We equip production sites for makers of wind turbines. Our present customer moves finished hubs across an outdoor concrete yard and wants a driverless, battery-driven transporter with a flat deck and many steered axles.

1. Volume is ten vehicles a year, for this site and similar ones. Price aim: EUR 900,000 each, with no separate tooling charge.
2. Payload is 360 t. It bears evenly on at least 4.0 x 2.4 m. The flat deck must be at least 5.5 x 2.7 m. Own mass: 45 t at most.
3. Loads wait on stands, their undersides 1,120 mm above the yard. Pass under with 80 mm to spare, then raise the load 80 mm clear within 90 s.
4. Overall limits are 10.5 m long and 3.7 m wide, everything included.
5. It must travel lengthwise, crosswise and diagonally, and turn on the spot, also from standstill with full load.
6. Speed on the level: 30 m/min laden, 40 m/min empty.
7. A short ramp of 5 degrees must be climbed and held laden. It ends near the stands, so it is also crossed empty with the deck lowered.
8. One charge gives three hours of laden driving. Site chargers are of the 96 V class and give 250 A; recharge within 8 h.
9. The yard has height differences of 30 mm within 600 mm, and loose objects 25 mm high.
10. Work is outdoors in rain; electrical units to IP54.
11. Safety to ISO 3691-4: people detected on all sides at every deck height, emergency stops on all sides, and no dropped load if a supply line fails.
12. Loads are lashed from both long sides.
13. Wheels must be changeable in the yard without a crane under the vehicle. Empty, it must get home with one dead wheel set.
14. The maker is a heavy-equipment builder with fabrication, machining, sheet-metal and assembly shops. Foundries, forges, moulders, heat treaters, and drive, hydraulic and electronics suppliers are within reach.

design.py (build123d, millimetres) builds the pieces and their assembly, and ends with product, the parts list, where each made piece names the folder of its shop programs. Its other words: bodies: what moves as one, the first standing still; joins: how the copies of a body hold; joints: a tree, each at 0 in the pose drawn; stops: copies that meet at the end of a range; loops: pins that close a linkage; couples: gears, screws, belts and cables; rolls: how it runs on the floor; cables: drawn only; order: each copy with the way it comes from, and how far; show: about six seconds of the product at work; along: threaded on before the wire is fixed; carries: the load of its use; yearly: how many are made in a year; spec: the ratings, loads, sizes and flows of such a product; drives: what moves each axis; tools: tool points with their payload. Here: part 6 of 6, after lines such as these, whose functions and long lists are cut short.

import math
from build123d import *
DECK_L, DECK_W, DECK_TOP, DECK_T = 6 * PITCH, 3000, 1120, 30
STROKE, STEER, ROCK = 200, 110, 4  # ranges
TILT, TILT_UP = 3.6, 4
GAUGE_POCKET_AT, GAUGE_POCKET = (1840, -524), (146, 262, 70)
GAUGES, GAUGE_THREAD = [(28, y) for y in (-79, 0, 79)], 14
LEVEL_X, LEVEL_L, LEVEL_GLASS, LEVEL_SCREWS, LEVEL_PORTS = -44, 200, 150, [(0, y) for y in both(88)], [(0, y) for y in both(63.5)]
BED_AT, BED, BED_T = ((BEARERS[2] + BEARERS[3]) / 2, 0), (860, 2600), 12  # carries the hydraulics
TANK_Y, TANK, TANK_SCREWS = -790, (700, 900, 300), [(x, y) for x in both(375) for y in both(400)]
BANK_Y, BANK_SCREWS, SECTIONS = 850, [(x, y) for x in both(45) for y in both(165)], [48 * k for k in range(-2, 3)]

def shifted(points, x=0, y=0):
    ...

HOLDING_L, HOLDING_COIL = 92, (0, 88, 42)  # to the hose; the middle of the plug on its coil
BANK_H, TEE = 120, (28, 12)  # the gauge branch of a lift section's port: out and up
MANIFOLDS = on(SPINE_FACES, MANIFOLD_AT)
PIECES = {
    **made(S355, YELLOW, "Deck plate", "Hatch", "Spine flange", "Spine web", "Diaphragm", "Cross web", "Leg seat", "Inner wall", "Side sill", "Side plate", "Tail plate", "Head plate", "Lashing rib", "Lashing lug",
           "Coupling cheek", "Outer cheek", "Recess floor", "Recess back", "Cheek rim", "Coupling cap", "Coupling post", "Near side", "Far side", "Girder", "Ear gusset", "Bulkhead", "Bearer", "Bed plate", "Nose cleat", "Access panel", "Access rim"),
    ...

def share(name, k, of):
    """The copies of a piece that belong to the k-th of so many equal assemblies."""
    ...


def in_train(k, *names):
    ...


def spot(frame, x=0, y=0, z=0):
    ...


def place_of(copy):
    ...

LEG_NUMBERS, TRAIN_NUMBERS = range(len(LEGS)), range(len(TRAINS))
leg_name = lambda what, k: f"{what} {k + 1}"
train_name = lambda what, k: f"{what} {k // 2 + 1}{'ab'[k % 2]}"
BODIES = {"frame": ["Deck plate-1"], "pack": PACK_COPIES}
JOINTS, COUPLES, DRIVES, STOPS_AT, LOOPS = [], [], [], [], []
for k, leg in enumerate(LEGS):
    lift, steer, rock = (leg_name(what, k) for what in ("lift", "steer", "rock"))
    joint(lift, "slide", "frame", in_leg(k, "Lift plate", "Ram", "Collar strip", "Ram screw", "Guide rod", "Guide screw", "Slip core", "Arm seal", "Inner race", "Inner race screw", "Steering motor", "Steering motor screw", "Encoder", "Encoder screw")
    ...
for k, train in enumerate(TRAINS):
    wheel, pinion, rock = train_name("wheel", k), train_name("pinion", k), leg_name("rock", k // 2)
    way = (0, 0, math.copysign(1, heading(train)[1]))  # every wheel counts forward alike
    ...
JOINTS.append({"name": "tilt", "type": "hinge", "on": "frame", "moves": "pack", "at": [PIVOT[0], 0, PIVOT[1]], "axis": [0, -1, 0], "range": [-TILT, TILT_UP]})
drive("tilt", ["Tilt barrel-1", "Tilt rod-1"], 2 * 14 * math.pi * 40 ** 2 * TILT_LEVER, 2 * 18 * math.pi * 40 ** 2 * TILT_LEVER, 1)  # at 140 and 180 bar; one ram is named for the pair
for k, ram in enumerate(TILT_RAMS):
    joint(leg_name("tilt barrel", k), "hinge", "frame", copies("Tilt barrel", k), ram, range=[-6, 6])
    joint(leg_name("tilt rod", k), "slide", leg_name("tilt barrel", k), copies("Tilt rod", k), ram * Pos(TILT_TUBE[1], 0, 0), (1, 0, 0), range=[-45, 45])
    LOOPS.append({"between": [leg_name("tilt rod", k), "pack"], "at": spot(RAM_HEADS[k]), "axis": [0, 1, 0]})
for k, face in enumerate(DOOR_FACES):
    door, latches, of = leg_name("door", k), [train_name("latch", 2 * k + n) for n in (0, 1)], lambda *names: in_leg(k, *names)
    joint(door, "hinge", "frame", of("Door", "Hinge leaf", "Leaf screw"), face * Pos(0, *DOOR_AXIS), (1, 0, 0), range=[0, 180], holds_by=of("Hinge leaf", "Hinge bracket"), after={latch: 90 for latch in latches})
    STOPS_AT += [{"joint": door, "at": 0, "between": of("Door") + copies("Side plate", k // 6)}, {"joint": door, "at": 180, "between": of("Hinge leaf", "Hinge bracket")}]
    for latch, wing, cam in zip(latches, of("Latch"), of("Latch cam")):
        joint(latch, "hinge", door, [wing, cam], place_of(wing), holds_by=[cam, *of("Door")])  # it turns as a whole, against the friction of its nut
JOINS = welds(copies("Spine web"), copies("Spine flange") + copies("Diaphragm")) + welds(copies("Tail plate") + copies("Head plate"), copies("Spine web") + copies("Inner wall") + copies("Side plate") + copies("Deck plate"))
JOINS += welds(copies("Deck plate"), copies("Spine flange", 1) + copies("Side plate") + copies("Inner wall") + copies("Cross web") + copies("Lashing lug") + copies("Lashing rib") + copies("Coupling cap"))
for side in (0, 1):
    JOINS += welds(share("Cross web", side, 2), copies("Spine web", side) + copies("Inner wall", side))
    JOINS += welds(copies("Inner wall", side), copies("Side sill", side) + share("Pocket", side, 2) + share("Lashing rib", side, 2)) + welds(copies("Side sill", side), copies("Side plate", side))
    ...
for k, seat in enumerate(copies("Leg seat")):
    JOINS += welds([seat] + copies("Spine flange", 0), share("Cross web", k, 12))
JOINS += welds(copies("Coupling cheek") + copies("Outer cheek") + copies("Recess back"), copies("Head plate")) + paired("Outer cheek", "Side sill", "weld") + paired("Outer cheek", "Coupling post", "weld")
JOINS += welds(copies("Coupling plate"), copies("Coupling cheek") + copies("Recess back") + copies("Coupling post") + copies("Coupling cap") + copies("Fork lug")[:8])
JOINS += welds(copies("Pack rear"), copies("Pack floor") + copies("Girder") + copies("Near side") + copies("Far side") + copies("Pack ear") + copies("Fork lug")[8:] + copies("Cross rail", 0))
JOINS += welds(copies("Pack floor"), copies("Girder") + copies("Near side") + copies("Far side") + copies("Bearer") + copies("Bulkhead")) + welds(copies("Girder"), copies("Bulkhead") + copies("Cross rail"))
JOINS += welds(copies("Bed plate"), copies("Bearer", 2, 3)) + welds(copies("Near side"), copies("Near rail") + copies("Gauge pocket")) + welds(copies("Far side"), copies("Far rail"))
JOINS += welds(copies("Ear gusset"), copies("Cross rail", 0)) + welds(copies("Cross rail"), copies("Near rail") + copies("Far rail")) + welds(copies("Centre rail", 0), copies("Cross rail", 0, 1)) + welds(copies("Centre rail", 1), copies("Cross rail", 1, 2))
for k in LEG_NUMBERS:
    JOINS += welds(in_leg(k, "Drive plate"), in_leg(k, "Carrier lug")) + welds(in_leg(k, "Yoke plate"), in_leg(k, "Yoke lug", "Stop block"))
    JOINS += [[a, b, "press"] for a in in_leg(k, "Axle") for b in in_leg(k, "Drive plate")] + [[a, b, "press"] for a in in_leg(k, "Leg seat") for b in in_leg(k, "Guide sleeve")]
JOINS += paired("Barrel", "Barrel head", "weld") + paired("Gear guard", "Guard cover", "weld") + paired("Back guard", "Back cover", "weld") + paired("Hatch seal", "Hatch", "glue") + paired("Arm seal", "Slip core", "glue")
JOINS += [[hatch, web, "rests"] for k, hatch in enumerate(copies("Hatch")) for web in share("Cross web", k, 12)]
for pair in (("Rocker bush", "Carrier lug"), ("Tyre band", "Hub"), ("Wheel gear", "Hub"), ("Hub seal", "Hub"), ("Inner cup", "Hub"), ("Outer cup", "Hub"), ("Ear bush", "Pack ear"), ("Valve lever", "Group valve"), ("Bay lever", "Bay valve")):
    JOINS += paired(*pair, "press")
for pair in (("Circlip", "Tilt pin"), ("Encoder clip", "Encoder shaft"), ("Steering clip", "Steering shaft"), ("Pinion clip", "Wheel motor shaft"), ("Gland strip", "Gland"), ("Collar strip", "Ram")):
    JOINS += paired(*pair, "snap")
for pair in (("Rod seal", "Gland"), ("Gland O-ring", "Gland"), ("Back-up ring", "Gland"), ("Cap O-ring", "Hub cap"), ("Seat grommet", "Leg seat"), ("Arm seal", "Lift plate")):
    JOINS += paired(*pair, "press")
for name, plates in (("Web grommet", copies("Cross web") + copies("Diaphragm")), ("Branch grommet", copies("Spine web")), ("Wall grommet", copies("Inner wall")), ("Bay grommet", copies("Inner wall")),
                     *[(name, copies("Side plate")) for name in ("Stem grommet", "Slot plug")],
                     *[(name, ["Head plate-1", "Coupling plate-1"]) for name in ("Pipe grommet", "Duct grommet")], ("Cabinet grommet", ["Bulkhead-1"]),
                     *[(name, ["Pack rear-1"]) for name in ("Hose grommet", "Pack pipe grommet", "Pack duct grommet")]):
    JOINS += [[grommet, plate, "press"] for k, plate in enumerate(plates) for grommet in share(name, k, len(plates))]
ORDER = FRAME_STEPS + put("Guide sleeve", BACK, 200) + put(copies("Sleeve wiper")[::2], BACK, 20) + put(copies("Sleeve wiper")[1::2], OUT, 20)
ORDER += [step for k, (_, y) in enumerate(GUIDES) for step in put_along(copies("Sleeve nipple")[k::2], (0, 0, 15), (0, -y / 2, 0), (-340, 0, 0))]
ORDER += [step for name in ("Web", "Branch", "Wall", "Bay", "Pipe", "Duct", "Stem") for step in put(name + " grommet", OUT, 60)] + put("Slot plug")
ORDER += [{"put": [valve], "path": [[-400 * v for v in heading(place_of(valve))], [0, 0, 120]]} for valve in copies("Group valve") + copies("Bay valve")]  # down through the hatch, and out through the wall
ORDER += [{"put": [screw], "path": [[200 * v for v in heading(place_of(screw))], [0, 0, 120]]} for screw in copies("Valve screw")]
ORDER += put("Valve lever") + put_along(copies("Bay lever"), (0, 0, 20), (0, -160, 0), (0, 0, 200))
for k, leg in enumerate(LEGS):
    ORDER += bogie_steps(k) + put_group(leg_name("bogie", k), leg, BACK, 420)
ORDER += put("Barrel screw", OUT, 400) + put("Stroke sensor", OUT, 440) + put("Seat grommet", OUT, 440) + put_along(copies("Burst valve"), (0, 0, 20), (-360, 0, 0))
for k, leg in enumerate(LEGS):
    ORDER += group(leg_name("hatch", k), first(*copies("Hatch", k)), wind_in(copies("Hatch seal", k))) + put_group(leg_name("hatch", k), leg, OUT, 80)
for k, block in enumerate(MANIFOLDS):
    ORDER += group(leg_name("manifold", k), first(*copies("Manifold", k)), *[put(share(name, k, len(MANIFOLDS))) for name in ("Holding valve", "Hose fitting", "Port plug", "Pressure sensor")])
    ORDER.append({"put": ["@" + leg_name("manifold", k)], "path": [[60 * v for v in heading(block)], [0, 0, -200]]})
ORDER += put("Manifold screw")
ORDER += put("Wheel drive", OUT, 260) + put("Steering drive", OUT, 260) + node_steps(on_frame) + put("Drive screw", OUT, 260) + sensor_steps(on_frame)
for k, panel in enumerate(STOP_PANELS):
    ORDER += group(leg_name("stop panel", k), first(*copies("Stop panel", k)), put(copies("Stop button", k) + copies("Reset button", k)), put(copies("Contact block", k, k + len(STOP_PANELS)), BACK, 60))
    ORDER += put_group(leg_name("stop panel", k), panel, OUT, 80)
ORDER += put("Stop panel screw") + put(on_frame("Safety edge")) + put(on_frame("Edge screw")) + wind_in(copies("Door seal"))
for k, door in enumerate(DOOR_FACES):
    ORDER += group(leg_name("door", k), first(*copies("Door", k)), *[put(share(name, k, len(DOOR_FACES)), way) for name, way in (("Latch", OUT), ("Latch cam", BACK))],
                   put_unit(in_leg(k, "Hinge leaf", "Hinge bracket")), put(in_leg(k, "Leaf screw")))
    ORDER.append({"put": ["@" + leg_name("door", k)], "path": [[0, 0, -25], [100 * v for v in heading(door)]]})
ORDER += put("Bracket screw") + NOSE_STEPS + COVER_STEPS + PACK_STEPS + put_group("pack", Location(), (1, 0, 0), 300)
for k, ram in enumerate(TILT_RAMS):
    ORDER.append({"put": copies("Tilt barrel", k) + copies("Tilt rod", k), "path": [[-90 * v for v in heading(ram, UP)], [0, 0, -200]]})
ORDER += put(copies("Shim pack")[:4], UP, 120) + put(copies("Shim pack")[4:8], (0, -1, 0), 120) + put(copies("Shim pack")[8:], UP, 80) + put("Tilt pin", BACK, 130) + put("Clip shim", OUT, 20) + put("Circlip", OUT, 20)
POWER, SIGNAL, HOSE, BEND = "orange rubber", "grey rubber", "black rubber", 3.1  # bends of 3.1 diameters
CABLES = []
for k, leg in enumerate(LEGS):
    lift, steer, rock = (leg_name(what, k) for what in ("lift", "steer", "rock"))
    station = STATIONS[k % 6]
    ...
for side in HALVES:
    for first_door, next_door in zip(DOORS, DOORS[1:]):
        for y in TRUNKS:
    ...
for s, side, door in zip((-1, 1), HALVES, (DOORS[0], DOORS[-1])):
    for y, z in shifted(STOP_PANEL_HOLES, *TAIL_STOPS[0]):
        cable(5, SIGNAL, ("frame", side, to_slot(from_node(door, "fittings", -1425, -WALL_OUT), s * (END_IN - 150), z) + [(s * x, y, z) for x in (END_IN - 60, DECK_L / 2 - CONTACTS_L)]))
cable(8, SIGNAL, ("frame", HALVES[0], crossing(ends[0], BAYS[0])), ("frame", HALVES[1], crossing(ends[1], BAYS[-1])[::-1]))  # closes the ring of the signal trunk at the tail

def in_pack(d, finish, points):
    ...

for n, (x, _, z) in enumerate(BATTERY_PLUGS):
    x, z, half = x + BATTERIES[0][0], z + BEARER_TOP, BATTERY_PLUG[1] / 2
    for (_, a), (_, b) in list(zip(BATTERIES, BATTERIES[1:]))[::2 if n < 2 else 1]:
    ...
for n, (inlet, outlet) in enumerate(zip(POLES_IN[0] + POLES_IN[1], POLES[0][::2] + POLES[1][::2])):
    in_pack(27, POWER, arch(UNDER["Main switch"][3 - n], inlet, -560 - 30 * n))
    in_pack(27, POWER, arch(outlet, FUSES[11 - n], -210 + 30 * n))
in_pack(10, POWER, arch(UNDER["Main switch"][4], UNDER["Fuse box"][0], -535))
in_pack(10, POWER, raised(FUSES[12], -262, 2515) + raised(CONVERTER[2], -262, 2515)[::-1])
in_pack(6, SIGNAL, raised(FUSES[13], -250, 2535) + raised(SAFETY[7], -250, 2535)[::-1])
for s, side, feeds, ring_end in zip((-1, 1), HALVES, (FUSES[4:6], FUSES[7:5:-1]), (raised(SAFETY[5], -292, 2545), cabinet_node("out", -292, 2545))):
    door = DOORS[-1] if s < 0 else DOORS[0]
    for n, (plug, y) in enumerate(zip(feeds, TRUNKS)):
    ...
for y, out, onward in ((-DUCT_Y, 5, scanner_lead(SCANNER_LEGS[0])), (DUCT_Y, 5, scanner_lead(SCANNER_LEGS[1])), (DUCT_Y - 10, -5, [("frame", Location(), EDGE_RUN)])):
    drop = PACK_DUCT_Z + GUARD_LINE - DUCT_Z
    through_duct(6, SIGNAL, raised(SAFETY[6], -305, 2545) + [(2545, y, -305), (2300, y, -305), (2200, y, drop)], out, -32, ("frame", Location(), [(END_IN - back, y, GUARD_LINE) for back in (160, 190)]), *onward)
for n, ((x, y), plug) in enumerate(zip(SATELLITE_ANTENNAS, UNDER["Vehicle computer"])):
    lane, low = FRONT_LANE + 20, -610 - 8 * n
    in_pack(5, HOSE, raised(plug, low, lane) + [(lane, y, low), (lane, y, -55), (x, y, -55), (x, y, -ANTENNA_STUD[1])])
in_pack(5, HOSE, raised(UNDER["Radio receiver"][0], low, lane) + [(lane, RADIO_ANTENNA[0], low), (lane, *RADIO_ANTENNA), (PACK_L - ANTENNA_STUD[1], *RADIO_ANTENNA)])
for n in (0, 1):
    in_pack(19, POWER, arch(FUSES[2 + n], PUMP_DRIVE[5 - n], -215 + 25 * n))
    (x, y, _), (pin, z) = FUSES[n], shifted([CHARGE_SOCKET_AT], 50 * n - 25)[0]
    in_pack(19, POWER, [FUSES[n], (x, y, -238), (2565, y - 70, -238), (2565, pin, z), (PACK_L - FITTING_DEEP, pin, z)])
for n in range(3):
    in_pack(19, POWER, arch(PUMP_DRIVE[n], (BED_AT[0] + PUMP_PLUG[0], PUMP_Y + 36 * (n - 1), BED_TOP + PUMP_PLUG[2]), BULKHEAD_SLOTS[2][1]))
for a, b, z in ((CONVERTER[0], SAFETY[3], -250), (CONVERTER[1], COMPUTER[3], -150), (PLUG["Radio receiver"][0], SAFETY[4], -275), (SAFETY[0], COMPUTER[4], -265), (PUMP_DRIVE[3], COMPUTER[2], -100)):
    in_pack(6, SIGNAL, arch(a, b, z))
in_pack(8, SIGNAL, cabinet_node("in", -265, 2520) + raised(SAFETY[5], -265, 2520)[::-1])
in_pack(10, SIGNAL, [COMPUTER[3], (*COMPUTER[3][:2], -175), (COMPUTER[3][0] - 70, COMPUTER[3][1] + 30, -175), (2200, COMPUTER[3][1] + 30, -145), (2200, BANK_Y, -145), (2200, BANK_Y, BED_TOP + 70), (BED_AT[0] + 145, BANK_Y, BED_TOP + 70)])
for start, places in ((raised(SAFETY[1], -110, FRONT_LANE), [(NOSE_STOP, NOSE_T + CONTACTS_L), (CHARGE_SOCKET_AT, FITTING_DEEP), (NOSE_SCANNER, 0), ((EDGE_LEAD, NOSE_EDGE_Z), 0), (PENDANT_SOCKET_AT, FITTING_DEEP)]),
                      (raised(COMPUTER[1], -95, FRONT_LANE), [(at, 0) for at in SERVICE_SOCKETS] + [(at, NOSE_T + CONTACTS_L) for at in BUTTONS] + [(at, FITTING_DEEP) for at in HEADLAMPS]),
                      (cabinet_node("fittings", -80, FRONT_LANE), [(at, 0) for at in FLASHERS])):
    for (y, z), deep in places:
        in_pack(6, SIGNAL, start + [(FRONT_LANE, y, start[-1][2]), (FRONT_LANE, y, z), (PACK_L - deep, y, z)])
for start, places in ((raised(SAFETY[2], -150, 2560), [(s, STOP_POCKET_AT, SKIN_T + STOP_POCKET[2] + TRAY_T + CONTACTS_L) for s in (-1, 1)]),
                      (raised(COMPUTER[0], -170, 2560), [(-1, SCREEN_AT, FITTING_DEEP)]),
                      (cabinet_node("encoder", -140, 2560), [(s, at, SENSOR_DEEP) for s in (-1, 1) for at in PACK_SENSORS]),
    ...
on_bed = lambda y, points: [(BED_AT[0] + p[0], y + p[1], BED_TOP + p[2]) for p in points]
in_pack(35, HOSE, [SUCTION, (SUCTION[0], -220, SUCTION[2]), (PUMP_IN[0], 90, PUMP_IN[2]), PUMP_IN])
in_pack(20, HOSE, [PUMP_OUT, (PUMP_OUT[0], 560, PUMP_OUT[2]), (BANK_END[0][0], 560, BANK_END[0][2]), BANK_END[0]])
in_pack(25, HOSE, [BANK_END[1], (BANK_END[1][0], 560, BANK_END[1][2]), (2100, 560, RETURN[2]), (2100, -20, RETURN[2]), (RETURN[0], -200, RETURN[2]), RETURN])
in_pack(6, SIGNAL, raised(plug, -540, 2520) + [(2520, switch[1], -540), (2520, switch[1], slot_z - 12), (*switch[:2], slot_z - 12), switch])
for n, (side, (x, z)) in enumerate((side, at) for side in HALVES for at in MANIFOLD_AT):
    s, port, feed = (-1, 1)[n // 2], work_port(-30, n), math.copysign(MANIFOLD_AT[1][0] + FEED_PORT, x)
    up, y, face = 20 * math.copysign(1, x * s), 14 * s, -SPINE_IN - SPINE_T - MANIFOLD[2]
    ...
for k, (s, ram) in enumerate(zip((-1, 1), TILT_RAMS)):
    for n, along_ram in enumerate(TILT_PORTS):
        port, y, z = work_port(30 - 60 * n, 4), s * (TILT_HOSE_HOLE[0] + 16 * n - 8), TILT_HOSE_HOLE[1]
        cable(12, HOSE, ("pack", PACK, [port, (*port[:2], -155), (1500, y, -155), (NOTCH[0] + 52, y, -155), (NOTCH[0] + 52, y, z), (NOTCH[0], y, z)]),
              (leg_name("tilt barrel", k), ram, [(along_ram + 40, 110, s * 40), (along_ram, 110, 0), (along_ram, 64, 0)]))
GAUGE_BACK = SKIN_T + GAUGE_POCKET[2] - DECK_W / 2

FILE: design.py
for n, (x, z) in enumerate(shifted(GAUGES, *GAUGE_POCKET_AT)):  # each from the tee on its group's own port
    (tee,), lane, high = on_bed(BANK_Y, [(-30 - TEE[0], SECTIONS[n], BANK_H + TEE[1])]), BED_AT[0] - 80 - 8 * n, -320 + 8 * n
    in_pack(5, HOSE, [tee, (lane, *tee[1:]), (lane, tee[1], high), (lane, -1275 - 12 * n, high), (x, -1275 - 12 * n, z), (x, GAUGE_BACK + 22, z)])
for x, z in shifted(LEVEL_PORTS, GAUGE_POCKET_AT[0] + LEVEL_X, GAUGE_POCKET_AT[1]):
    in_pack(8, HOSE, [(x, y, z) for y in (TANK_Y - TANK[1] / 2, GAUGE_BACK)])


def lines(what, value, *numbers):
    """The same move on both legs of these axle lines."""
    return {leg_name(what, k): value for k in LEG_NUMBERS if not numbers or (k if k < 6 else 11 - k) + 1 in numbers}


ODD, EVEN = (1, 3, 5), (2, 4, 6)
SHOW = [({"roll": 1500}, 1.5), (lines("lift", -STROKE / 2, *ODD), 0.5), (lines("lift", 0), 0.5), (lines("lift", -STROKE / 2, *EVEN), 0.5), (lines("lift", 0), 0.5),
        (lines("steer", STEER), 1), ({**lines("steer", 0), "tilt": TILT_UP}, 1), ({"roll": 2500, "tilt": 0}, 1)]
product = {
    "name": "Heavy-load six-line transport AGV, 360 t",
    "yearly": 10,
    "pieces": PIECES,
    "bodies": BODIES,
    "joins": JOINS,
    "joints": JOINTS,
    "stops": STOPS_AT,
    "loops": LOOPS,
    "couples": COUPLES,
    "drives": DRIVES,
    "rolls": {"along": [1, 0, 0], "wheels": [[train_name("wheel", k), *in_train(k, "Tyre")] for k in TRAIN_NUMBERS]},
    "tools": [{"on": "Deck plate-1", "at": [0, 0, DECK_TOP], "payload_kg": 360000}],
    "carries": [{"on": ["Deck plate-1"], "newtons": 360000 * 9.81}],
    # Supply rails
    #   96 V: four batteries of 102.4 V 400 Ah in parallel, each with its fuse; 540 A laden on the level, for 3 hours. The computer holds the speed on slopes so that
    #     1000 A isn't passed. Two leads of 27 a pole (185 mm2, 550 A each) run by way of the main switch and the plus and minus contactors to the fuse box. From there,
    #     each behind its fuse: two trunks of 27 on each side (500 A) through the bus blocks of the wheel drives; two cores of 19 (70 mm2, 250 A) to the pump drive;
    #     two of 19 to the charging socket, which the charging contactor keeps dead until the plug's pilot is made. Neither pole is tied to the frame.
    #   24 V: converter, 2 kW, 80 A, to the vehicle computer and the safety controller. The fuse box feeds it, and the precharge relay, from a pair of 10 that comes from
    #     the main switch's two small poles, so that the controls are alive to close the contactors. With the handle off, nothing beyond the main switch is live.
    #     The signal trunk of 8 (24 V, CAN, two enable lines, two stop channels) is a ring: safety controller, the cabinet's node board, the twelve of the frame,
    #     and back. Each end feeds 4 A. A node board with no stop switch of its own has the two channels bridged in its plug.
    # Drivers and inputs
    #   Wheel motors, brakes and encoders: the twin wheel drive of their leg, 2 x 90 A and 180 A peak for motors of 60 A and 150 A peak, by one hybrid cable of 22 each
    #     (4 x 10 mm2), through the slip ring.
    #   Steering motor, brake and encoder: the steering drive, 10 A, 30 A peak, by a hybrid cable of 10; a jumper of 8 brings it power, CAN and enable from the wheel drive.
    #   Steering angle encoder (6) and stroke sensor (5): the node board of their leg, which also gives the drives 24 V, CAN and their two enable lines (6).
    #   Side sensors, the stop panels of sides and tail, and pressure sensors: the nearest node board, by leads of 5.
    #   Pump motor: pump drive, 250 A, by three cores of 19. Lift and tilt valves: vehicle computer, by a cable of 10. Battery management and oil level switch: computer, 6.
    #   Holding valves, 0.8 A each: an output of the safety controller apiece, 6. It opens one only while the computer lowers that group, and shuts all on a stop or a loss of pressure.
    #   Antennas: coaxial leads of 5, two to the computer's satellite receiver and one to the radio receiver.
    #   The pack's stop buttons, all three scanners, both safety edges, pendant, radio and the charging pilot: safety controller, 6. It takes the drives' enable away, drops
    #     both contactors, and works the precharge relay and the charging contactor in the fuse box (6).
    #   Fans, flashers, sounder and the pack's sensors: the cabinet's node board, 6. Headlamps, start buttons, screen and service sockets: vehicle computer, 6.
    "cables": CABLES,
    "order": ORDER,
    "show": [{"move": move, "seconds": seconds} for move, seconds in SHOW],
    # The pack and the bays are drained hoods, open at their vents and cable ways: the IP number is that of the sealed units in them
    "spec": {"grams": 40e6,
             "volts": 96, "ip": 54, "run_hours": 3, "loads": [{"in": "Barrel-1", "bar": 250}, {"in": "Manifold-1", "bar": 250}],
             "flows": [{"of": "oil", "bar": 250, "in": spot(place_of("Holding valve-1"), z=HOLDING_L - 5), "out": spot(place_of(fitting), z=35), "bore": 8} for fitting in share("Hose fitting", 0, len(MANIFOLDS))]},
}
